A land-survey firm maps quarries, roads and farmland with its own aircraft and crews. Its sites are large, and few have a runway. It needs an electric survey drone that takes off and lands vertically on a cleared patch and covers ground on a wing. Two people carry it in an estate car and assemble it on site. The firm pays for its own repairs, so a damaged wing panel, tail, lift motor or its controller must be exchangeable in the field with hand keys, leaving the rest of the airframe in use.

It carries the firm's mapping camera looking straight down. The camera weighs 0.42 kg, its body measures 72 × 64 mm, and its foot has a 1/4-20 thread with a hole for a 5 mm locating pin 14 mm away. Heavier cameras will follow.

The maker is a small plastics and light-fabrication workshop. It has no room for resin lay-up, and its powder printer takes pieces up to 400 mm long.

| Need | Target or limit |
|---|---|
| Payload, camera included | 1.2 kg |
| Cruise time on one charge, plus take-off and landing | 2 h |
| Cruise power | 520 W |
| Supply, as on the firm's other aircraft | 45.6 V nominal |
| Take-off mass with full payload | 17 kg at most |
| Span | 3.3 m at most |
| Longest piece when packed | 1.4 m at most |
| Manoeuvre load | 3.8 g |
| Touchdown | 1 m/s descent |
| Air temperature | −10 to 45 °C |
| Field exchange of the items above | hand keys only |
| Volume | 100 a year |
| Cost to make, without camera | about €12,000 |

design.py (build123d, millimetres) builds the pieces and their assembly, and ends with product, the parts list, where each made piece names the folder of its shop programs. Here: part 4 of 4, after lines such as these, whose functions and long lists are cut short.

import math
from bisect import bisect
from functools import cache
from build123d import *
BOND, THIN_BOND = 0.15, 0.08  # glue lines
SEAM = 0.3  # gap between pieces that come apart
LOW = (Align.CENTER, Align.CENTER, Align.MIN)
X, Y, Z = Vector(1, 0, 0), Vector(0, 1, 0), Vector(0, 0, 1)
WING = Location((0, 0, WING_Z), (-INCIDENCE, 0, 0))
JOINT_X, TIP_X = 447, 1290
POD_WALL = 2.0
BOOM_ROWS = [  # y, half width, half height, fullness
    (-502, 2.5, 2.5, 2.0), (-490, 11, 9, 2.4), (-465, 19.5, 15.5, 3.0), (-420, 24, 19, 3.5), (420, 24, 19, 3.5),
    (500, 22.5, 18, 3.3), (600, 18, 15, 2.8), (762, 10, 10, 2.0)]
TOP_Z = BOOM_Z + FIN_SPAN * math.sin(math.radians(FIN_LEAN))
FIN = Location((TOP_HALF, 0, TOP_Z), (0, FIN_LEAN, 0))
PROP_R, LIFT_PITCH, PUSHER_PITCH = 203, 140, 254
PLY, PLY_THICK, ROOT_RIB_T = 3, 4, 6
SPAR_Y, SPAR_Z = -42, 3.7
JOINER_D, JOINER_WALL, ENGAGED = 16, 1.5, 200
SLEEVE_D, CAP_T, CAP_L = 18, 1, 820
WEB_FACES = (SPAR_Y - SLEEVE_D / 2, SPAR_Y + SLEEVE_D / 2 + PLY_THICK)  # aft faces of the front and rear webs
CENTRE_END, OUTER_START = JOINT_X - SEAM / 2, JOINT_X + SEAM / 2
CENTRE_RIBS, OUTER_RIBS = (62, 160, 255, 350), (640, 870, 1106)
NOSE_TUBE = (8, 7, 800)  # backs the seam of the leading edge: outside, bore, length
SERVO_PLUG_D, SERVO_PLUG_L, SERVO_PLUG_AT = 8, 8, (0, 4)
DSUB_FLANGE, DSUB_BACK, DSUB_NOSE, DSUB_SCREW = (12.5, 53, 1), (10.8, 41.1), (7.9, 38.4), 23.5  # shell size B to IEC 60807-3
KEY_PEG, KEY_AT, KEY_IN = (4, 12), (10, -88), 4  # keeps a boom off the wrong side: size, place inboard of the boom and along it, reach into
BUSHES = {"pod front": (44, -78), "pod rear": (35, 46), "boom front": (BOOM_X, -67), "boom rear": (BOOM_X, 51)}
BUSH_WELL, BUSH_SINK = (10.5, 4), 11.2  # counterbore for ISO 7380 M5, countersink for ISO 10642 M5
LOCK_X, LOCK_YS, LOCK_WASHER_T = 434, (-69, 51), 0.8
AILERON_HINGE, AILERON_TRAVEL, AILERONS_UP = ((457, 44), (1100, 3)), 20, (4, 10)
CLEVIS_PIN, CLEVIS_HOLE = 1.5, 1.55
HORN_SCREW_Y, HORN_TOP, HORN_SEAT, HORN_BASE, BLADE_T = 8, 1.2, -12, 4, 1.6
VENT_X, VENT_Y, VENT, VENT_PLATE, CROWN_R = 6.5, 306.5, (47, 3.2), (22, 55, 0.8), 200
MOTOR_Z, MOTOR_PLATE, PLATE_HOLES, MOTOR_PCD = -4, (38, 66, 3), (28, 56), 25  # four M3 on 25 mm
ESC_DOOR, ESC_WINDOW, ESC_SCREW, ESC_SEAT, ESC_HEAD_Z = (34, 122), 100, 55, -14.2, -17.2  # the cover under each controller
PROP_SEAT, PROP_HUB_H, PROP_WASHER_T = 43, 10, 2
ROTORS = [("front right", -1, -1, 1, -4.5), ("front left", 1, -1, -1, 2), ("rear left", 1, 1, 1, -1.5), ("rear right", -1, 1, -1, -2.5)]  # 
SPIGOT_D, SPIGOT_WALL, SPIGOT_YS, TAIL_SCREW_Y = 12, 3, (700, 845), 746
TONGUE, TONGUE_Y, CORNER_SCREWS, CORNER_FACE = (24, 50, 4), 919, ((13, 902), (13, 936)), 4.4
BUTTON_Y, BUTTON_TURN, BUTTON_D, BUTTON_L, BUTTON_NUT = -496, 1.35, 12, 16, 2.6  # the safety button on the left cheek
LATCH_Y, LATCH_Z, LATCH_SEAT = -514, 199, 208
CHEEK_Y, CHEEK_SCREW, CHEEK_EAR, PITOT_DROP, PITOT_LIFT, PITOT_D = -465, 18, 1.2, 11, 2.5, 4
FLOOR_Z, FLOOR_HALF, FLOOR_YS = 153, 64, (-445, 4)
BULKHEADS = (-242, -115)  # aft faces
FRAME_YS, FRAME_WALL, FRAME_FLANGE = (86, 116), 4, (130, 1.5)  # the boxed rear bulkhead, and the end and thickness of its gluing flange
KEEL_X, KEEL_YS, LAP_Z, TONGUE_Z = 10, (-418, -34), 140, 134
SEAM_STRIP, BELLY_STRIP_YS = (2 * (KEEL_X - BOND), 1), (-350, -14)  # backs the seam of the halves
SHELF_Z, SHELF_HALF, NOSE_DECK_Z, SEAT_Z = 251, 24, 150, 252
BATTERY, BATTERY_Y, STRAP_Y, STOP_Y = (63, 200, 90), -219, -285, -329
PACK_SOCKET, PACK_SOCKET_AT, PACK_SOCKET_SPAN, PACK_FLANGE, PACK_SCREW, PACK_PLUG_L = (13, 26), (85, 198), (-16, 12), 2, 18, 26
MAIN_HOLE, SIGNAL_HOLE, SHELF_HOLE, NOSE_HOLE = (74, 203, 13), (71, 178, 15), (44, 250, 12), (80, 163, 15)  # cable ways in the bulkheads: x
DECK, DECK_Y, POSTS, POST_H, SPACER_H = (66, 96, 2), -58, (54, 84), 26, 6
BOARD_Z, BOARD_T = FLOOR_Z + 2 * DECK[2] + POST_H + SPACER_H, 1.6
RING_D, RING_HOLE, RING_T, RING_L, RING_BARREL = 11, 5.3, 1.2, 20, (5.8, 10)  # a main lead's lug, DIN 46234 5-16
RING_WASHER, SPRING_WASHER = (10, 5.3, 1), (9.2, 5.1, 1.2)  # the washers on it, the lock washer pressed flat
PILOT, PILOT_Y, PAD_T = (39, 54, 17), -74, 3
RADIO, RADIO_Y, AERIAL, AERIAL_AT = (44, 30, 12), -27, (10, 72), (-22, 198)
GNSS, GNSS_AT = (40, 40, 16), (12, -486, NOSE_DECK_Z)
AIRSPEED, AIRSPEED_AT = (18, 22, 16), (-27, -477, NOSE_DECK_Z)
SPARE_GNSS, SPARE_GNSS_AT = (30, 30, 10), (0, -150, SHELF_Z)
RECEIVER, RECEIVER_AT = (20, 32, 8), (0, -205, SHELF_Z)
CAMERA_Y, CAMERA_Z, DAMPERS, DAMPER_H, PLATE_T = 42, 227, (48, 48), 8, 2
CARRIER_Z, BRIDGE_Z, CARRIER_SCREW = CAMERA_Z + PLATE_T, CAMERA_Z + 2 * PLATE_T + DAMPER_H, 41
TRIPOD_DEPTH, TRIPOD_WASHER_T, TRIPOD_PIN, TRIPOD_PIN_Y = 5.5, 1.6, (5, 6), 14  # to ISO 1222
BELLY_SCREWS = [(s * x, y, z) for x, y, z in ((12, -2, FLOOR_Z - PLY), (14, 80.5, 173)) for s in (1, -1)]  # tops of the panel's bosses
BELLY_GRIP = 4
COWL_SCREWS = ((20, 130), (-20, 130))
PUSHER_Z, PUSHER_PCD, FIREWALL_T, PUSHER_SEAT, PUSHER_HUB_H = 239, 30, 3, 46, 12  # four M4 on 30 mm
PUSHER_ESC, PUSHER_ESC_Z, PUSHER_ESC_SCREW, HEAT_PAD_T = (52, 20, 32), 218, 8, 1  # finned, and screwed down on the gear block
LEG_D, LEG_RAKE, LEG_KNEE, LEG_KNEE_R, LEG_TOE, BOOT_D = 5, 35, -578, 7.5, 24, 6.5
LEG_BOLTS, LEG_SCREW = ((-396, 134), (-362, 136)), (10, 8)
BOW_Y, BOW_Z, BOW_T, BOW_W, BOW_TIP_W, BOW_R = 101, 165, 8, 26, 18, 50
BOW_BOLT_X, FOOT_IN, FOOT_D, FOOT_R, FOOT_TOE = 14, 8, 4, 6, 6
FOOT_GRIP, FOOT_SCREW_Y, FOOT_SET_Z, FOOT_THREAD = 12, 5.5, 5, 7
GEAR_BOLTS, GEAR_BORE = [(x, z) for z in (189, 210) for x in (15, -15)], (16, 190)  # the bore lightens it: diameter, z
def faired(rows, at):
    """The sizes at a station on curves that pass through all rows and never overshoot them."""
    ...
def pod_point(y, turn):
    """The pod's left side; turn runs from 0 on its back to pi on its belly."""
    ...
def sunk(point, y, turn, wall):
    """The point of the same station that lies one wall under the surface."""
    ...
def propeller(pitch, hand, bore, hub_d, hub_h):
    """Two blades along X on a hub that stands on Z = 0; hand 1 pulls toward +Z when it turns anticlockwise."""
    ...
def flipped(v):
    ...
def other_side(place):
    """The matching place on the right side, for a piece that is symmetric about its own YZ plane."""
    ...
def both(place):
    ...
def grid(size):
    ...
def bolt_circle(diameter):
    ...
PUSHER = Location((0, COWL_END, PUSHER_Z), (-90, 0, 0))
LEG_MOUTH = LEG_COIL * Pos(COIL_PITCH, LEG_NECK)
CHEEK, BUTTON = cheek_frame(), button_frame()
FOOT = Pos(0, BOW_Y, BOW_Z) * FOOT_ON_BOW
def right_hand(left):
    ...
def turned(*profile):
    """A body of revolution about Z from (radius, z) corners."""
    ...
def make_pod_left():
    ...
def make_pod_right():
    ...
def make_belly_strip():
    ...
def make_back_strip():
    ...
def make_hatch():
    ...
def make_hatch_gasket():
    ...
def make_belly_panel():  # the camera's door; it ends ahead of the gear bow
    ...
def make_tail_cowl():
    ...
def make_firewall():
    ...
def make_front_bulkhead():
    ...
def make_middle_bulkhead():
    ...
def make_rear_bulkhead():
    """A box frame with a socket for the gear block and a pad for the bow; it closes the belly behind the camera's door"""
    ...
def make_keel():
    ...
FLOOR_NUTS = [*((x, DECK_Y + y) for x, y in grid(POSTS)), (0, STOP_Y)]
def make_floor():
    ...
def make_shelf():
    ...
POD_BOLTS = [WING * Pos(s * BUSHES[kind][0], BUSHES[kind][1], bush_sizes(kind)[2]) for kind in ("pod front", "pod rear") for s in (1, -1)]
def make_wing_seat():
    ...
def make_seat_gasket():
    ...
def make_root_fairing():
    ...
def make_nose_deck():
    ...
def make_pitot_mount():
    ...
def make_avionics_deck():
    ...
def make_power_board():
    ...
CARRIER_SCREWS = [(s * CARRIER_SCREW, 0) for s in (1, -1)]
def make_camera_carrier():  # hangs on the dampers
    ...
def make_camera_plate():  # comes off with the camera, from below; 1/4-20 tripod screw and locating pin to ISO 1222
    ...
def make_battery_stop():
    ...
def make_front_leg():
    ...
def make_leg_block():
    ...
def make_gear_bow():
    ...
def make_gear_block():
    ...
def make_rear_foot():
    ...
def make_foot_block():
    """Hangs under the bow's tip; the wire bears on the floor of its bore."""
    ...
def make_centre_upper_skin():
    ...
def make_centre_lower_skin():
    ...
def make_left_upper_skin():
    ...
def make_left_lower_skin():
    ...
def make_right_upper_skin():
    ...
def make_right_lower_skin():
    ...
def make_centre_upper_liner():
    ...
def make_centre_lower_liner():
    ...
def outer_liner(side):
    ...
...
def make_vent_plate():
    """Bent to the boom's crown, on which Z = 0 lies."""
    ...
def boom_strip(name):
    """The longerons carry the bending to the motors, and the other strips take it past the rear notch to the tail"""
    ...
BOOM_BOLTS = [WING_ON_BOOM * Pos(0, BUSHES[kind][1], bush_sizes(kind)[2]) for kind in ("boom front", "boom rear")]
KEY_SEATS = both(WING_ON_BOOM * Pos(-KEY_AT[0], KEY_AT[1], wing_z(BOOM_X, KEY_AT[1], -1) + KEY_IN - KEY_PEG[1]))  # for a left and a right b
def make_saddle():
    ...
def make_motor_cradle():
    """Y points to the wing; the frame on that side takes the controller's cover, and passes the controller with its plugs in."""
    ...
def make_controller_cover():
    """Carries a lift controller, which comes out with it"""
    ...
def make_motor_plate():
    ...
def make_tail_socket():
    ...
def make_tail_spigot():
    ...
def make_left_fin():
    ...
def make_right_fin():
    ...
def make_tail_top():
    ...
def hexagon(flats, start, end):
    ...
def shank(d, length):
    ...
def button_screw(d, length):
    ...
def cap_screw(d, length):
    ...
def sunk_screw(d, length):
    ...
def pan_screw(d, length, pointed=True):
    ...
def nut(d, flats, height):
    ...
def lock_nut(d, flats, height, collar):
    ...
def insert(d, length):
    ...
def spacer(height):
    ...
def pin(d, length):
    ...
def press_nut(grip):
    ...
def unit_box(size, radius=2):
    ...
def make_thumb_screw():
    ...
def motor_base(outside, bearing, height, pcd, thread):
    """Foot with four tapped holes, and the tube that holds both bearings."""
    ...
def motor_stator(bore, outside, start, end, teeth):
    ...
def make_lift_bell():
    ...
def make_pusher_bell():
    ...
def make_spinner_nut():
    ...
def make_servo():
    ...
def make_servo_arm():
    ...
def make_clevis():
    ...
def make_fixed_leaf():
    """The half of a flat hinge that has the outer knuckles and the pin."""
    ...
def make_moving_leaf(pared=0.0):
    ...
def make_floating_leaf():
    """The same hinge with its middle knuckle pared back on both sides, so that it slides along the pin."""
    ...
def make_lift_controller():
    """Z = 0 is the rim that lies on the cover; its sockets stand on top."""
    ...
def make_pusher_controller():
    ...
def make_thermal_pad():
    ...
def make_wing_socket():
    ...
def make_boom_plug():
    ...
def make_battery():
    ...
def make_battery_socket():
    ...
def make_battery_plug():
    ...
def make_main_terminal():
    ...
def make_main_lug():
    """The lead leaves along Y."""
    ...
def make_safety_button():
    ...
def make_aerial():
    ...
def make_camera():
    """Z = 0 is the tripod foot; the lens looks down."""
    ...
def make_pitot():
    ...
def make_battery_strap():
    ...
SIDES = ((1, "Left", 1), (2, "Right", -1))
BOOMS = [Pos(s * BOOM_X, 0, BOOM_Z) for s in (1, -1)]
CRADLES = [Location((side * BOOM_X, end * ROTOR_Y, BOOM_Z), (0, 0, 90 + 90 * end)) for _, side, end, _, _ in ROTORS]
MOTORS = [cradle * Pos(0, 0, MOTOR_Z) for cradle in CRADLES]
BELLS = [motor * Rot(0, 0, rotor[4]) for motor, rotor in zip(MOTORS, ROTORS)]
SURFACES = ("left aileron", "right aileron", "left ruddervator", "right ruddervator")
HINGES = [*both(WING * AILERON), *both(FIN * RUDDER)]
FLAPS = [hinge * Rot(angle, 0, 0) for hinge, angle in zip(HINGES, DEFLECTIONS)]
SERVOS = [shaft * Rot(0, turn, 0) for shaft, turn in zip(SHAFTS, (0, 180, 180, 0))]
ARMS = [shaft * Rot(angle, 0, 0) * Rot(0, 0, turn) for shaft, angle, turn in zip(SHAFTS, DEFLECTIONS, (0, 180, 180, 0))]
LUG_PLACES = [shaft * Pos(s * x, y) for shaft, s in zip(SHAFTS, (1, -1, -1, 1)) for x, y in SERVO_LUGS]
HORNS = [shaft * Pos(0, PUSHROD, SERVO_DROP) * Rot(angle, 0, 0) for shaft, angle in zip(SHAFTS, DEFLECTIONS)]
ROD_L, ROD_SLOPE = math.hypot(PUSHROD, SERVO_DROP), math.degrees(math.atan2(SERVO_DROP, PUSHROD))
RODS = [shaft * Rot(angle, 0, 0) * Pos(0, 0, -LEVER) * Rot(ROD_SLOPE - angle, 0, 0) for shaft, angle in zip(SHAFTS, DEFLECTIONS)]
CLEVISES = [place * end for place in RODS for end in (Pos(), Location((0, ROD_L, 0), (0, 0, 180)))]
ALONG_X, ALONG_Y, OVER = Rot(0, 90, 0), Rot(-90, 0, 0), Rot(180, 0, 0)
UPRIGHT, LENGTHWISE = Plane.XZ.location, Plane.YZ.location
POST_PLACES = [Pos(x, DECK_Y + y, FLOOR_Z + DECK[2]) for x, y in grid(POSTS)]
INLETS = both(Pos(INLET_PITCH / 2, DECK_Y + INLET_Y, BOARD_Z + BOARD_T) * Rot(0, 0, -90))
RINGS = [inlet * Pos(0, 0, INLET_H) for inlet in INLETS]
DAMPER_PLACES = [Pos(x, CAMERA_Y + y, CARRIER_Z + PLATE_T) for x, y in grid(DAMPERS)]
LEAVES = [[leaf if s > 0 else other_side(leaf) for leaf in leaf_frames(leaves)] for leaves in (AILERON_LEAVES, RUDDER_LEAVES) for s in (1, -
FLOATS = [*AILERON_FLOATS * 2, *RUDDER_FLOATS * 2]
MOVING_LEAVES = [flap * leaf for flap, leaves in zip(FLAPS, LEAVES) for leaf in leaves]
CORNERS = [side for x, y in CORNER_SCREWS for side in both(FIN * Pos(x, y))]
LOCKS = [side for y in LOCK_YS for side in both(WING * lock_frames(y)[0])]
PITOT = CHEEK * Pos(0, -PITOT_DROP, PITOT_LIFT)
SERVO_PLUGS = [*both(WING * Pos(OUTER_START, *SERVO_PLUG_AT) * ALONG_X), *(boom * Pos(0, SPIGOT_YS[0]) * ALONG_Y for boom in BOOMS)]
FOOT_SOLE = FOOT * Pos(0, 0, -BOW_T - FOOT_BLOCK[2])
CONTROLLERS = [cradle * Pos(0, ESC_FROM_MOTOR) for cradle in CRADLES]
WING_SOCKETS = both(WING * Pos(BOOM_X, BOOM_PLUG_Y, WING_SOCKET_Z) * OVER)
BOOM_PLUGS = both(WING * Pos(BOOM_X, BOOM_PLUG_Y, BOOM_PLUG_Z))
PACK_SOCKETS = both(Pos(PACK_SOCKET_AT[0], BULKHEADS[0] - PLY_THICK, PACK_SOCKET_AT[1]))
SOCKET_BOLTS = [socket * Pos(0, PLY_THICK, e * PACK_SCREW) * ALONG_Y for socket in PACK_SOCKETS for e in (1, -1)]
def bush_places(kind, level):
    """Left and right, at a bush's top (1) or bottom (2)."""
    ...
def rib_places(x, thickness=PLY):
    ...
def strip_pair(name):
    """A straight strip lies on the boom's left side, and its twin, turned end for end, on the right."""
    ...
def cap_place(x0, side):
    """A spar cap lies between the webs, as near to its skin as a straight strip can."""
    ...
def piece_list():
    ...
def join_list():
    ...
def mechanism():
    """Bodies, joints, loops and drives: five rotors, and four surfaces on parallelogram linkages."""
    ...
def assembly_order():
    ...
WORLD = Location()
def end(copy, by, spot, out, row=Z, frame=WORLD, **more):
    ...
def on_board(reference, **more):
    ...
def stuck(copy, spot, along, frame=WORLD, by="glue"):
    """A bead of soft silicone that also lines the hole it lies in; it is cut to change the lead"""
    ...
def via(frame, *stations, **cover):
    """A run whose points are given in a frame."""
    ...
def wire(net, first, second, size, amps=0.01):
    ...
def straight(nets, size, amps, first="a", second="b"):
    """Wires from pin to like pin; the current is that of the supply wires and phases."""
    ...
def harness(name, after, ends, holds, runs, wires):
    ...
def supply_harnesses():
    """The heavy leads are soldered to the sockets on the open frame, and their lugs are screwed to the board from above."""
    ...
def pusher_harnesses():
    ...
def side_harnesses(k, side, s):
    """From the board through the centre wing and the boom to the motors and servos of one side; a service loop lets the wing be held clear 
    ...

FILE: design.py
def avionics_harnesses():
    """Ports and pin orders of the Pixhawk connector standard."""
    level, (wall_x, wall_z, _), (nose_x, nose_z, _), (top_x, top_z, _) = FLOOR_Z + DECK[2] + PAD_T + PILOT[2] / 2, SIGNAL_HOLE, NOSE_HOLE, SHELF_HOLE
    port = lambda pins, s, y, up=0: end("Autopilot-1", f"JST GH {pins}", (s * PILOT[0] / 2, y, level + up), X * s, Y, keyed="labelled", after="Autopilot-1")

    def on_top(unit, pins, spot, size, x, y):
        return end(unit, f"JST GH {pins}", (x, y, size[2]), Z, Y, Pos(*spot))

    def to_nose(name, s, unit, spot, size, nets, amps, last):
        """Along the pod's wall, outside the way of the packs."""
        pins = len(nets.split())
        on_wall = lambda y, turn: stuck(f"Pod {'left' if s > 0 else 'right'}-1", tuple((Vector if s > 0 else flipped)(sunk(pod_point, y, turn, POD_WALL + 3))), -Y, by="tape")
        return harness(name, "Autopilot-1", {"a": port(pins, s, PILOT_Y - 14), "b": on_top(unit, pins, spot, size, 0, size[1] / 4)},
                       {"wall": stuck("Middle bulkhead-1", (s * wall_x, BULKHEADS[1] - 2, wall_z - 5), -Y), "frame": stuck("Front bulkhead-1", (s * nose_x, BULKHEADS[0] - 2, nose_z - 5.5), -Y),
                        "side": on_wall(-350, 1.8), "cheek": {**on_wall(-450, 1.3), "along": [-s * 0.33, -1, 0]}},
                       [via(WORLD, "a", 65, "wall", 135, "frame", 115, "side", 110, "cheek", last, "b", cover="braid")], straight(nets, "AWG28", amps))

    def to_shelf(name, s, unit, spot, size, nets, amps, last):
        pins = len(nets.split())
        return harness(name, "Autopilot-1", {"a": port(pins, s, PILOT_Y - 2, 4), "b": end(unit, f"JST GH {pins}", (s * size[0] / 2, spot[1], spot[2] + size[2] / 2), X * s, Y)},
                       {"wall": stuck("Middle bulkhead-1", (s * (top_x - 4), BULKHEADS[1] - 2, top_z), -Y)},
                       [via(WORLD, "a", 130, (s * 44, -76, 185), (s * 42, -76, 225), (s * 37, -95, 246), "wall", last, "b", cover="twisted")], straight(nets, "AWG28", amps))

    radio = lambda by, s: end("Telemetry radio-1", by, (s * RADIO[0] / 2, RADIO_Y - 4, FLOOR_Z + DECK[2] + RADIO[2] / 2), X * s, Y)
    hoses = [{"name": f"{name} pressure hose", "after": "Airspeed sensor-1", "runs": [["a", length, "b"]], "cables": [{"kind": "silicone hose 3x2", "d": 3, "from": "a", "to": "b"}],
              "ends": {"a": end("Pitot-1", "fitting", (x, 0, -12), -Z, X, PITOT), "b": end("Airspeed sensor-1", "fitting", (-AIRSPEED[0] / 2, 5 - x, 10), -X, Y, Pos(*AIRSPEED_AT))}}
             for name, x, length in (("Total", 2.5, 38), ("Static", -2.5, 39))]
    return [
        harness("Autopilot outputs", "Board screw-1", {"a": on_board("J7"), "b": port(12, 1, -58)}, {}, [via(WORLD, "a", 55, (49, -59, 180), "b")],
                straight("M2 M3 AIL_L TAIL_L M5 M1 M4 AIL_R TAIL_R TRIGGER EXPOSED GND", "AWG28", 0.1)),
        harness("Autopilot supply", "Board screw-1", {"a": on_board("J8", keyed="labelled"), "b": port(6, -1, -60, 4)}, {}, [via(WORLD, "a", 50, (-48, -59, 182), "b")],
                straight("+5V +5V AMPS VOLTS GND GND", "AWG26", 0.75)),
        harness("Autopilot backup", "Board screw-1", {"a": on_board("J12"), "b": port(6, -1, PILOT_Y, -4)}, {}, [via(WORLD, "a", 65, (-52, -72, 180), "b")],
                [wire(net, f"a.{first}", f"b.{second}", "AWG26", 0.75) for net, first, second in (("BACKUP", 1, 1), ("BACKUP", 2, 2), ("GND", 4, 5), ("GND", 5, 6))]),
        harness("Safety lead", "Satellite receiver-1",
                {"a": on_top("Satellite receiver-1", 3, GNSS_AT, GNSS, -6, -8), "b": end("Safety button-1", "lead", (0, 0, -BUTTON_L), -Z, X, BUTTON, pitch=2)}, {},
                [via(WORLD, "a", 55, "b", cover="twisted")], straight("+3V3 LAMP SAFETY", "AWG28", 0.01)),
        harness("Telemetry lead", "Autopilot-1", {"a": port(6, -1, -54, -4), "b": radio("JST GH 6", -1)}, {}, [via(WORLD, "a", 40, (-37, -42, 163), "b")],
                straight("+5V TX1>RX RX1>TX CTS>RTS RTS>CTS GND", "AWG28", 0.8)),
        harness("Camera lead", "Damper screw-5", {"a": on_board("J10"), "b": end("Camera-1", "JST GH 4", (-28, CAMERA_Y - 32, 212), -Y, X)}, {},
                [via(WORLD, "a", 120, (-54, -40, 182), (-46, -20, 176), (-40, -14, 204), "b")], straight("+5V TRIGGER EXPOSED GND", "AWG26", 0.8)),
        to_nose("Satellite lead", 1, "Satellite receiver-1", GNSS_AT, GNSS, "+5V TX2>RX RX2>TX SCL1 SDA1 SAFETY LAMP +3V3 BUZZER GND", 0.2, 90),
        to_nose("Airspeed lead", -1, "Airspeed sensor-1", AIRSPEED_AT, AIRSPEED, "+5V SCL3 SDA3 GND", 0.01, 70),
        to_shelf("Second satellite lead", 1, "Second satellite receiver-1", SPARE_GNSS_AT, SPARE_GNSS, "+5V TX3>RX RX3>TX SCL2 SDA2 GND", 0.1, 45),
        to_shelf("Control receiver lead", -1, "Control receiver-1", RECEIVER_AT, RECEIVER, "+5V TX4>RX RX4>TX GND", 0.1, 105),
        {"name": "Aerial lead", "after": "Telemetry radio-1", "cables": [{"kind": "coax", "d": 1.13, "from": "a", "to": "b"}], "runs": [["a", 75, "b"]],
         "ends": {"a": {**radio("U.FL", 1), "exit": list(Z)}, "b": end("Telemetry aerial-1", "lead", tuple(sunk(pod_point, AERIAL_AT[0], math.pi / 2, POD_WALL + BOND + SEAM_STRIP[1])), -X)}},
        *hoses]


def harness_list():
    return [*supply_harnesses(), *pusher_harnesses(), *(made for side in SIDES for made in side_harnesses(*side)), *avionics_harnesses()]


def show():
    def move(seconds, lift, push, roll, pitch, yaw):
        ailerons, tail = (roll - AILERONS_UP[0], -roll - AILERONS_UP[1]), (pitch + yaw, pitch - yaw)
        return {"move": {**{f"{rotor[0]} rotor": lift for rotor in ROTORS}, "pusher": push, **dict(zip(SURFACES, (*ailerons, *tail)))}, "seconds": seconds, "steady": lift > 0}

    return [move(0.7, 0, 0, 20, 25, 0), move(0.9, 0, 0, -20, -25, 0), move(1.6, 1440, 0, 0, 0, 0), move(1.3, 2610, 1080, 0, 12, 0),
            move(0.9, 2610, 2160, 16, 0, 20), move(0.9, 2610, 3240, -16, 0, -20), move(0.5, 2610, 3780, 0, 0, 0)]


if __name__ == "__main__":
    keel, deck, joiner, dowel, spigot = make_keel(), make_avionics_deck(), make_joiner(), make_dowel(), make_tail_spigot()
    m3x8, m3_insert, m5_insert, m3_washer, m3_locknut = button_screw(3, 8), insert(3, 5), insert(5, 10), tube(7, 3.2, 0.5), lock_nut(3, 5.5, 2.4, 1.6)
    hub = (6.1, 20, PROP_HUB_H)

    def copies(piece, places):
        return [place * piece for place in places]

    def on(places, *offsets):
        return [place * offset for place in places for offset in offsets]

    assembly = Compound(children=[
        Pos() * make_pod_left(),  # Pod left-1
        Pos() * make_pod_right(),  # Pod right-1
        Pos() * make_belly_strip(),  # Belly strip-1
        Pos() * make_back_strip(),  # Back strip-1
        BUTTON * make_safety_button(),  # Safety button-1
        BUTTON * Pos(0, 0, -BUTTON_NUT) * OVER * nut(BUTTON_D, 14, 2),  # Button nut-1
        Pos() * make_aerial(),  # Telemetry aerial-1
        Pos() * make_hatch(),  # Hatch-1
        Pos() * make_hatch_gasket(),  # Hatch gasket-1
        Pos(0, LATCH_Y, LATCH_SEAT) * make_thumb_screw(),  # Hatch screw-1
        Pos(0, LATCH_Y, LATCH_Z) * insert(4, 8),  # Latch insert-1
        Pos() * make_nose_deck(),  # Nose deck-1
        Pos() * make_wing_seat(),  # Wing seat-1
        Pos() * make_seat_gasket(),  # Seat gasket-1
        *copies(m5_insert, POD_BOLTS),  # Seat insert
        Pos(0, BULKHEADS[0]) * UPRIGHT * make_front_bulkhead(),  # Front bulkhead-1
        Pos(0, BULKHEADS[1]) * UPRIGHT * make_middle_bulkhead(),  # Middle bulkhead-1
        Pos() * make_rear_bulkhead(),  # Rear bulkhead-1
        *copies(keel, [Pos(x, 0, 0) * LENGTHWISE for x in (KEEL_X, -KEEL_X - PLY)]),  # Keel
        Pos(0, 0, FLOOR_Z - PLY) * make_floor(),  # Floor-1
        *copies(press_nut(2.8), [*(Pos(x, y, FLOOR_Z - PLY) for x, y in FLOOR_NUTS), *(Pos(x, y, FLOOR_Z) * OVER for x, y, _ in BELLY_SCREWS[:2])]),  # Floor nut
        Pos(0, (BULKHEADS[0] + BULKHEADS[1] - PLY_THICK) / 2, SHELF_Z - PLY) * make_shelf(),  # Shelf-1
        Pos() * make_belly_panel(),  # Belly panel-1
        *copies(m3x8, [Pos(x, y, z - BELLY_GRIP) * OVER for x, y, z in BELLY_SCREWS]),  # Belly screw
        *copies(m3_insert, [Pos(*spot) * OVER for spot in BELLY_SCREWS[2:]]),  # Belly insert
        CHEEK * make_pitot_mount(),  # Pitot mount-1
        PITOT * make_pitot(),  # Pitot-1
        *copies(pan_screw(2.9, 9.5), [CHEEK * Pos(s * CHEEK_SCREW, 0, CHEEK_EAR) for s in (1, -1)]),  # Pitot screw

        Pos() * make_front_leg(),  # Front leg-1
        Pos(0, LEG_KNEE, BOOT_D / 2) * ALONG_Y * turned((LEG_D / 2, 0), (BOOT_D / 2, 0), (BOOT_D / 2, LEG_TOE), (LEG_D / 2, LEG_TOE + 1), (0, LEG_TOE + 1), (0, LEG_TOE), (LEG_D / 2, LEG_TOE)),  # Toe cap-1
        Pos() * make_leg_block(),  # Leg block-1
        LEG_MOUTH * Pos(0, LEG_SCREW[0], LEG_D / 2 + 6) * shank(4, 6).cut(hexagon(2, -2, 0)),  # Leg set screw-1
        *copies(m3_washer, [Pos(x, y, z) * ALONG_X for x in (KEEL_X + PLY, -KEEL_X - PLY - 0.5) for y, z in LEG_BOLTS]),  # Leg washer
        *copies(cap_screw(3, 35), [Pos(KEEL_X + PLY + 0.5, y, z) * ALONG_X for y, z in LEG_BOLTS]),  # Leg bolt
        *copies(m3_locknut, [Pos(-KEEL_X - PLY - 0.5, y, z) * ALONG_X * OVER for y, z in LEG_BOLTS]),  # Leg nut
        Pos(0, BOW_Y, BOW_Z) * make_gear_bow(),  # Gear bow-1
        Pos(0, BOW_Y, BOW_Z) * make_gear_block(),  # Gear block-1
        Pos(0, BOW_Y, PUSHER_ESC_Z) * make_thermal_pad(),  # Thermal pad-1
        *copies(tube(9, 4.3, 0.8), [Pos(x, FRAME_YS[0], z) * UPRIGHT for x, z in GEAR_BOLTS]),  # Block washer
        *copies(button_screw(4, 16), [Pos(x, FRAME_YS[0] - 0.8, z) * UPRIGHT for x, z in GEAR_BOLTS]),  # Block bolt
        *copies(cap_screw(5, 20), [Pos(s * BOW_BOLT_X, BOW_Y, BOW_Z - BOW_T) * OVER for s in (1, -1)]),  # Bow bolt
        *copies(make_rear_foot(), both(FOOT)),  # Rear foot
        *copies(make_foot_block(), both(FOOT_SOLE)),  # Foot block
        *copies(button_screw(3, 14), on(both(FOOT), *(Pos(0, s * FOOT_SCREW_Y) for s in (1, -1)))),  # Foot screw
        *copies(shank(3, 3).cut(hexagon(1.5, -1.2, 0)), both(FOOT_SOLE * Pos(FOOT_D / 2 + 3, 0, FOOT_SET_Z) * ALONG_X)),  # Foot set screw

        *copies(make_battery(), [Pos(s * (BATTERY[0] + 1) / 2, BATTERY_Y, FLOOR_Z) for s in (1, -1)]),  # Battery
        Pos(0, STRAP_Y, FLOOR_Z + (BATTERY[2] - PLY) / 2) * make_battery_strap(),  # Battery strap-1
        Pos(0, STOP_Y, FLOOR_Z) * make_battery_stop(),  # Battery stop-1
        Pos(0, STOP_Y, FLOOR_Z + 4) * cap_screw(3, 8),  # Stop screw-1
        *copies(make_battery_socket(), PACK_SOCKETS),  # Battery socket
        *copies(make_battery_plug(), PACK_SOCKETS),  # Battery plug
        *copies(button_screw(3, 12), on(SOCKET_BOLTS, Pos(0, 0, -PLY_THICK - PACK_FLANGE) * OVER)),  # Socket bolt
        *copies(m3_washer, SOCKET_BOLTS),  # Socket washer
        *copies(m3_locknut, on(SOCKET_BOLTS, Pos(0, 0, 0.5))),  # Socket nut
        *copies(deck, [Pos(0, DECK_Y, FLOOR_Z + up) for up in (0, DECK[2] + POST_H)]),  # Avionics deck
        *copies(spacer(POST_H), POST_PLACES),  # Deck post
        *copies(spacer(SPACER_H), on(POST_PLACES, Pos(0, 0, POST_H + DECK[2]))),  # Board spacer
        Pos(0, DECK_Y, BOARD_Z) * make_power_board(),  # Power board-1
        *copies(button_screw(3, 6), [Pos(x, DECK_Y + y, BOARD_Z + BOARD_T) for x, y in grid(POSTS)]),  # Board screw
        *copies(make_main_terminal(), INLETS),  # Main terminal
        *copies(make_main_lug(), RINGS),  # Main lug
        *copies(tube(*RING_WASHER), on(RINGS, Pos(0, 0, RING_T))),  # Terminal washer
        *copies(tube(*SPRING_WASHER), on(RINGS, Pos(0, 0, RING_T + RING_WASHER[2]))),  # Terminal lock washer
        *copies(cap_screw(5, 8), on(RINGS, Pos(0, 0, RING_T + RING_WASHER[2] + SPRING_WASHER[2]))),  # Terminal screw
        Pos(0, PILOT_Y, FLOOR_Z + DECK[2]) * unit_box((36, 50, PAD_T)),  # Damping pad-1
        Pos(0, PILOT_Y, FLOOR_Z + DECK[2] + PAD_T) * unit_box(PILOT),  # Autopilot-1
        Pos(0, RADIO_Y, FLOOR_Z + DECK[2]) * unit_box(RADIO),  # Telemetry radio-1
        Pos(*GNSS_AT) * unit_box(GNSS, 8),  # Satellite receiver-1
        Pos(*AIRSPEED_AT) * unit_box(AIRSPEED),  # Airspeed sensor-1
        Pos(*SPARE_GNSS_AT) * unit_box(SPARE_GNSS, 5),  # Second satellite receiver-1
        Pos(*RECEIVER_AT) * unit_box(RECEIVER),  # Control receiver-1
        Pos(0, CAMERA_Y, CAMERA_Z) * make_camera(),  # Camera-1
        Pos(0, CAMERA_Y, CAMERA_Z) * make_camera_plate(),  # Camera plate-1
        Pos(0, CAMERA_Y + TRIPOD_PIN_Y, CARRIER_Z) * OVER * pin(*TRIPOD_PIN),  # Camera pin-1
        Pos(0, CAMERA_Y, CARRIER_Z) * tube(12, 6.4, TRIPOD_WASHER_T),  # Camera washer-1
        Pos(0, CAMERA_Y, CARRIER_Z + TRIPOD_WASHER_T) * button_screw(6.35, 8),  # Camera screw-1
        Pos(0, CAMERA_Y, CARRIER_Z) * make_camera_carrier(),  # Camera carrier-1
        *copies(press_nut(1.8), [Pos(x, CAMERA_Y, CARRIER_Z + PLATE_T) * OVER for x, _ in CARRIER_SCREWS]),  # Carrier nut
        *copies(button_screw(3, 6), [Pos(x, CAMERA_Y, CAMERA_Z) * OVER for x, _ in CARRIER_SCREWS]),  # Carrier screw
        *copies(tube(8, 3, DAMPER_H), DAMPER_PLACES),  # Damper
        *copies(button_screw(3, 5), [*on(DAMPER_PLACES, Pos(0, 0, -PLATE_T) * OVER), *on(DAMPER_PLACES, Pos(0, 0, DAMPER_H + PLATE_T))]),  # Damper screw

        Pos() * make_tail_cowl(),  # Tail cowl-1
        *copies(m3_insert, [Pos(x, y, SEAT_Z) for x, y in COWL_SCREWS]),  # Cowl insert
        *copies(m3x8, [Pos(x, y, SEAT_Z + 3) for x, y in COWL_SCREWS]),  # Cowl screw
        PUSHER * Pos(0, 0, -FIREWALL_T) * make_firewall(),  # Firewall-1
        Pos(0, BOW_Y, PUSHER_ESC_Z) * make_pusher_controller(),  # Pusher controller-1
        *copies(cap_screw(3, 40), both(Pos(PUSHER_ESC_SCREW, BOW_Y, PUSHER_ESC_Z + PUSHER_ESC[2]))),  # Controller bolt
        PUSHER * motor_base(44, 16, 36, PUSHER_PCD, 4),  # Pusher motor base-1
        PUSHER * motor_stator(20, 37, 9, 36, 12),  # Pusher motor stator-1
        *copies(tube(16, 8, 5), on([PUSHER], Pos(0, 0, 3), Pos(0, 0, 31))),  # Pusher motor bearing
        PUSHER * Pos(0, 0, 2.3) * tube(11, 7, 0.7),  # Pusher motor clip-1
        PUSHER * make_pusher_bell(),  # Pusher motor bell-1
        *copies(button_screw(4, 8), [PUSHER * Pos(x, y, -FIREWALL_T) * OVER for x, y in bolt_circle(PUSHER_PCD)]),  # Pusher screw
        PUSHER * Pos(0, 0, PUSHER_SEAT + PUSHER_HUB_H) * OVER * propeller(PUSHER_PITCH, 1, 8.1, 24, PUSHER_HUB_H),  # Pusher propeller-1
        PUSHER * Pos(0, 0, PUSHER_SEAT + PUSHER_HUB_H) * tube(16, 8.4, 1.6),  # Pusher washer-1
        PUSHER * Pos(0, 0, PUSHER_SEAT + PUSHER_HUB_H + 1.6) * lock_nut(8, 13, 6.8, 2.4),  # Pusher nut-1

        WING * make_centre_upper_skin(),  # Centre upper skin-1
        WING * make_centre_lower_skin(),  # Centre lower skin-1
        WING * make_centre_upper_liner(),  # Centre upper liner-1
        WING * make_centre_lower_liner(),  # Centre lower liner-1
        *copies(tube(*NOSE_TUBE), [*both(WING * nose_tube("outer")), WING * nose_tube("centre")]),  # Nose tube
        Pos() * make_root_fairing(),  # Root fairing-1
        WING * Pos(0, WEB_FACES[0]) * UPRIGHT * make_centre_front_web(),  # Centre front web-1
        WING * Pos(0, WEB_FACES[1]) * UPRIGHT * make_centre_rear_web(),  # Centre rear web-1
        *copies(make_pod_rib(), rib_places(CENTRE_RIBS[0], ROOT_RIB_T)),  # Pod rib
        *copies(make_second_rib(), rib_places(CENTRE_RIBS[1])),  # Second rib
        *copies(make_third_rib(), rib_places(CENTRE_RIBS[2])),  # Third rib
        *copies(make_boom_rib(), rib_places(CENTRE_RIBS[3])),  # Boom rib
        *copies(make_pod_nose_rib(), rib_places(CENTRE_RIBS[0])),  # Pod nose rib
        *copies(make_third_nose_rib(), rib_places(CENTRE_RIBS[2])),  # Third nose rib
        *copies(make_front_hardpoint(), both(WING * Pos(BUSHES["pod front"][0], 0))),  # Front hardpoint
        WING * make_rear_hardpoint(),  # Rear hardpoint-1
        WING * make_left_end_rib(),  # Left end rib-1
        WING * make_right_end_rib(),  # Right end rib-1
        *copies(make_wing_socket(), WING_SOCKETS),  # Wing socket
        *copies(make_pod_front_bush(), bush_places("pod front", 2)),  # Pod front bush

        *copies(make_pod_rear_bush(), bush_places("pod rear", 2)),  # Pod rear bush
        *copies(make_boom_front_bush(), bush_places("boom front", 2)),  # Boom front bush
        *copies(make_boom_rear_bush(), bush_places("boom rear", 2)),  # Boom rear bush
        *copies(button_screw(5, 25), on([*bush_places("pod front", 1), *bush_places("pod rear", 1)], Pos(0, 0, -BUSH_WELL[1]))),  # Pod bolt
        *copies(sunk_screw(5, 35), bush_places("boom front", 1)),  # Boom front bolt
        *copies(sunk_screw(5, 25), bush_places("boom rear", 1)),  # Boom rear bolt
        *copies(tube(9, 3.2, LOCK_WASHER_T), LOCKS),  # Lock washer
        *copies(button_screw(3, 16), on(LOCKS[:2], Pos(0, 0, LOCK_WASHER_T))),  # Front lock screw
        *copies(button_screw(3, 10), on(LOCKS[2:], Pos(0, 0, LOCK_WASHER_T))),  # Rear lock screw
        *copies(Box(CAP_L, SLEEVE_D, CAP_T), [*(p for s in (1, -1) for p in both(cap_place(OUTER_CAP_X, s))), *(cap_place(-CAP_L / 2, s) for s in (1, -1))]),  # Spar cap
        *copies(tube(SLEEVE_D, JOINER_D + 0.1, ENGAGED), [p for x in (CENTRE_END - ENGAGED, OUTER_START) for p in both(WING * Pos(x, SPAR_Y, SPAR_Z) * ALONG_X)]),  # Sleeve
        SPAR * make_left_centre_potting(),  # Left centre potting-1
        SPAR * make_right_centre_potting(),  # Right centre potting-1
        *copies(make_outer_potting(), on([SPAR], Pos(), Rot(0, 0, 180))),  # Outer potting
        *copies(joiner, both(WING * Pos(JOINT_X - ENGAGED, SPAR_Y, SPAR_Z) * ALONG_X)),  # Joiner
        *copies(dowel, [p for place in DOWELS for p in both(WING * place * Pos(DOWEL_HOLE, 0, 0) * Rot(0, -90, 0))]),  # Dowel

        WING * make_left_upper_skin(),  # Left upper skin-1
        WING * make_left_lower_skin(),  # Left lower skin-1
        WING * make_right_upper_skin(),  # Right upper skin-1
        WING * make_right_lower_skin(),  # Right lower skin-1
        WING * outer_liner(1),  # Left upper liner-1
        WING * outer_liner(-1),  # Left lower liner-1
        WING * right_hand(outer_liner(1)),  # Right upper liner-1
        WING * right_hand(outer_liner(-1)),  # Right lower liner-1
        WING * make_left_wing_tip(),  # Left wing tip-1
        WING * make_right_wing_tip(),  # Right wing tip-1
        *copies(make_outer_front_web(), on([WING * Pos(0, WEB_FACES[0])], UPRIGHT, Pos(0, -PLY_THICK) * Rot(0, 0, 180) * UPRIGHT)),  # Outer front web
        *copies(make_outer_rear_web(), on([WING * Pos(0, WEB_FACES[1])], UPRIGHT, Pos(0, -PLY_THICK) * Rot(0, 0, 180) * UPRIGHT)),  # Outer rear web
        *copies(make_hinge_spar(), [WING * HINGE_SPAR * UPRIGHT, other_side(WING * HINGE_SPAR) * Pos(0, -PLY) * Rot(0, 0, 180) * UPRIGHT]),  # Hinge spar
        *copies(make_root_rib(), rib_places(OUTER_START, ROOT_RIB_T)),  # Root rib
        *copies(make_inner_rib(), rib_places(OUTER_RIBS[0])),  # Inner rib
        *copies(make_middle_rib(), rib_places(OUTER_RIBS[1])),  # Middle rib
        *copies(make_outer_rib(), rib_places(OUTER_RIBS[2])),  # Outer rib
        *copies(make_inner_nose_rib(), rib_places(OUTER_RIBS[0])),  # Inner nose rib
        *copies(make_middle_nose_rib(), rib_places(OUTER_RIBS[1])),  # Middle nose rib
        *copies(make_outer_nose_rib(), rib_places(OUTER_RIBS[2])),  # Outer nose rib
        WING * make_left_servo_bay(),  # Left servo bay-1
        WING * make_right_servo_bay(),  # Right servo bay-1
        WING * make_left_wing_cover(),  # Left wing cover-1
        WING * make_right_wing_cover(),  # Right wing cover-1
        FLAPS[0] * make_left_inner_aileron(),  # Left inner aileron-1
        FLAPS[0] * make_left_outer_aileron(),  # Left outer aileron-1
        FLAPS[1] * make_right_inner_aileron(),  # Right inner aileron-1
        FLAPS[1] * make_right_outer_aileron(),  # Right outer aileron-1
        *copies(make_fixed_leaf(), [hinge * leaf for hinge, leaves in zip(HINGES, LEAVES) for leaf in leaves]),  # Fixed leaf
        *copies(make_moving_leaf(), [place for place, floating in zip(MOVING_LEAVES, FLOATS) if not floating]),  # Moving leaf
        *copies(make_floating_leaf(), [place for place, floating in zip(MOVING_LEAVES, FLOATS) if floating]),  # Floating leaf

        *copies(make_boom_top(), BOOMS),  # Boom top
        *copies(make_boom_bottom(), on(BOOMS, Rot(0, 180, 0))),  # Boom bottom
        *copies(make_saddle(), BOOMS),  # Saddle
        *copies(m5_insert, on(BOOMS, *BOOM_BOLTS)),  # Saddle insert
        *copies(make_boom_plug(), BOOM_PLUGS),  # Boom plug
        *copies(pan_screw(2.9, 9.5), on([*WING_SOCKETS, *BOOM_PLUGS], Pos(0, DSUB_SCREW), Pos(0, -DSUB_SCREW))),  # Connector screw
        *copies(pin(*KEY_PEG), [boom * seat for boom, seat in zip(BOOMS, KEY_SEATS)]),  # Key peg
        *copies(make_vent_plate(), on(BOOMS, *(Pos(0, s * VENT_Y, faired(BOOM_ROWS, 0)[1] + BOND) for s in (-1, 1)))),  # Vent plate
        *copies(boom_strip("longeron"), BOOMS),  # Left longeron
        *copies(right_hand(boom_strip("longeron")), BOOMS),  # Right longeron
        *copies(boom_strip("notch strip"), BOOMS),  # Left notch strip
        *copies(right_hand(boom_strip("notch strip")), BOOMS),  # Right notch strip
        *copies(boom_strip("cone strip"), BOOMS),  # Left cone strip
        *copies(right_hand(boom_strip("cone strip")), BOOMS),  # Right cone strip
        *copies(boom_strip("upper longeron"), on(BOOMS, *strip_pair("upper longeron"))),  # Upper longeron
        *copies(boom_strip("seam strip"), on(BOOMS, *strip_pair("seam strip"))),  # Seam strip
        *copies(boom_strip("crown strip"), BOOMS),  # Crown strip
        *copies(boom_strip("keel strip"), BOOMS),  # Keel strip
        *copies(make_tail_socket(), BOOMS),  # Tail socket
        *copies(m3x8, on(BOOMS, Pos(0, TAIL_SCREW_Y, faired(BOOM_ROWS, TAIL_SCREW_Y - 3)[1]))),  # Tail screw
        *copies(make_motor_cradle(), CRADLES),  # Motor cradle
        *copies(m3_insert, on(MOTORS, *(Pos(x, y, -MOTOR_PLATE[2]) for x, y in grid(PLATE_HOLES)))),  # Cradle insert
        *copies(make_lift_controller(), on(CONTROLLERS, Pos(0, 0, ESC_SEAT))),  # Lift controller
        *copies(make_controller_cover(), CONTROLLERS),  # Controller cover
        *copies(m3_insert, on(CONTROLLERS, *(Pos(0, s * ESC_SCREW, ESC_SEAT) * OVER for s in (1, -1)))),  # Controller insert
        *copies(m3x8, on(CONTROLLERS, *(Pos(0, s * ESC_SCREW, ESC_HEAD_Z) * OVER for s in (1, -1)))),  # Controller screw
        *copies(make_motor_plate(), on(MOTORS, Pos(0, 0, -MOTOR_PLATE[2]))),  # Motor plate
        *copies(m3x8, on(MOTORS, *(Pos(x, y) for x, y in grid(PLATE_HOLES)))),  # Plate screw
        *copies(cap_screw(3, 8), on(MOTORS, *(Pos(x, y, -MOTOR_PLATE[2]) * OVER for x, y in bolt_circle(MOTOR_PCD)))),  # Motor screw
        *copies(motor_base(40, 13, 26, MOTOR_PCD, 3), MOTORS),  # Lift motor base
        *copies(motor_stator(17, 44, 9, 26, 18), MOTORS),  # Lift motor stator
        *copies(tube(13, 6, 5), on(MOTORS, Pos(0, 0, 3), Pos(0, 0, 21))),  # Lift motor bearing
        *copies(tube(9, 5, 0.7), on(BELLS, Pos(0, 0, 2.3))),  # Lift motor clip
        *copies(make_lift_bell(), BELLS),  # Lift motor bell
        *copies(propeller(LIFT_PITCH, 1, *hub), on(BELLS[0::2], Pos(0, 0, PROP_SEAT))),  # Propeller anticlockwise
        *copies(propeller(LIFT_PITCH, -1, *hub), on(BELLS[1::2], Pos(0, 0, PROP_SEAT))),  # Propeller clockwise
        *copies(tube(18, 6.2, PROP_WASHER_T), on(BELLS, Pos(0, 0, PROP_SEAT + PROP_HUB_H))),  # Propeller washer
        *copies(make_spinner_nut(), on(BELLS, Pos(0, 0, PROP_SEAT + PROP_HUB_H + PROP_WASHER_T))),  # Spinner nut

        Pos(0, 0, TOP_Z) * make_tail_top(),  # Tail top-1
        FIN * make_left_fin(),  # Left fin-1
        other_side(FIN) * make_right_fin(),  # Right fin-1
        FIN * make_left_fin_cover(),  # Left fin cover-1
        other_side(FIN) * make_right_fin_cover(),  # Right fin cover-1
        FLAPS[2] * make_left_ruddervator(),  # Left ruddervator-1
        FLAPS[3] * make_right_ruddervator(),  # Right ruddervator-1
        *copies(spigot, on(BOOMS, Pos(0, SPIGOT_YS[0]))),  # Tail spigot
        *copies(m3_washer, on(CORNERS, Pos(0, 0, CORNER_FACE))),  # Corner washer
        *copies(button_screw(3, 14), on(CORNERS, Pos(0, 0, CORNER_FACE + 0.5))),  # Corner screw
        *copies(m3_locknut, on(CORNERS, Pos(0, 0, -CORNER_FACE) * OVER)),  # Corner nut

        *copies(make_servo(), SERVOS),  # Servo
        *copies(make_servo_arm(), ARMS),  # Servo arm
        *copies(insert(2, 3), on(LUG_PLACES, Pos(0, 0, 1) * OVER)),  # Cover insert
        *copies(pan_screw(2, 6, False), on(LUG_PLACES, Pos(0, 0, -2.2) * OVER)),  # Cover screw
        *copies(make_horn(), HORNS),  # Horn
        *copies(pan_screw(2, 20, False), on(HORNS, Pos(0, HORN_SCREW_Y, HORN_TOP))),  # Horn screw
        *copies(nut(2, 4, 1.6), on(HORNS, Pos(0, HORN_SCREW_Y, HORN_SEAT - HORN_BASE) * OVER)),  # Horn nut
        *copies(shank(2, 24), on(RODS, Pos(0, ROD_L / 2 + 12) * ALONG_Y)),  # Pushrod
        *copies(make_clevis(), CLEVISES),  # Clevis
        *copies(Cylinder(CLEVIS_PIN / 2, 5, align=LOW), on(CLEVISES, Pos(-2.5, 0, 0) * ALONG_X)),  # Clevis pin
        *copies(turned((0, -5), (2.5, -5), (2.5, 0), (3.97, 0), (3.97, SERVO_PLUG_L), (0, SERVO_PLUG_L)), SERVO_PLUGS),  # Servo plug
        *copies(turned((0, -10), (4, -10), (4, 0), (2.8, 0), (2.8, -4.7), (0, -4.7)), on(SERVO_PLUGS, Pos(0, 0, -SEAM))),  # Servo socket
    ])

    product = {
        "name": "Twin-boom VTOL survey drone",
        "yearly": 100,
        "pieces": piece_list(),
        "joins": join_list(),
        **mechanism(),
        "order": assembly_order(),
        "harnesses": harness_list(),
        "tools": [{"on": "Camera plate-1", "at": [0, CAMERA_Y, CAMERA_Z], "payload_kg": 1.2}],  # the camera is part of it
        "carries": [{"on": ["Camera plate-1"], "newtons": 12}],
        "balances": True,  # it flies
        "show": show(),
        "spec": {"size": [3000, None, None], "grams": 13500, "volts": 45.6, "watts": 520, "run_hours": 2},  # mass with the camera and cruise power are estimates
    }
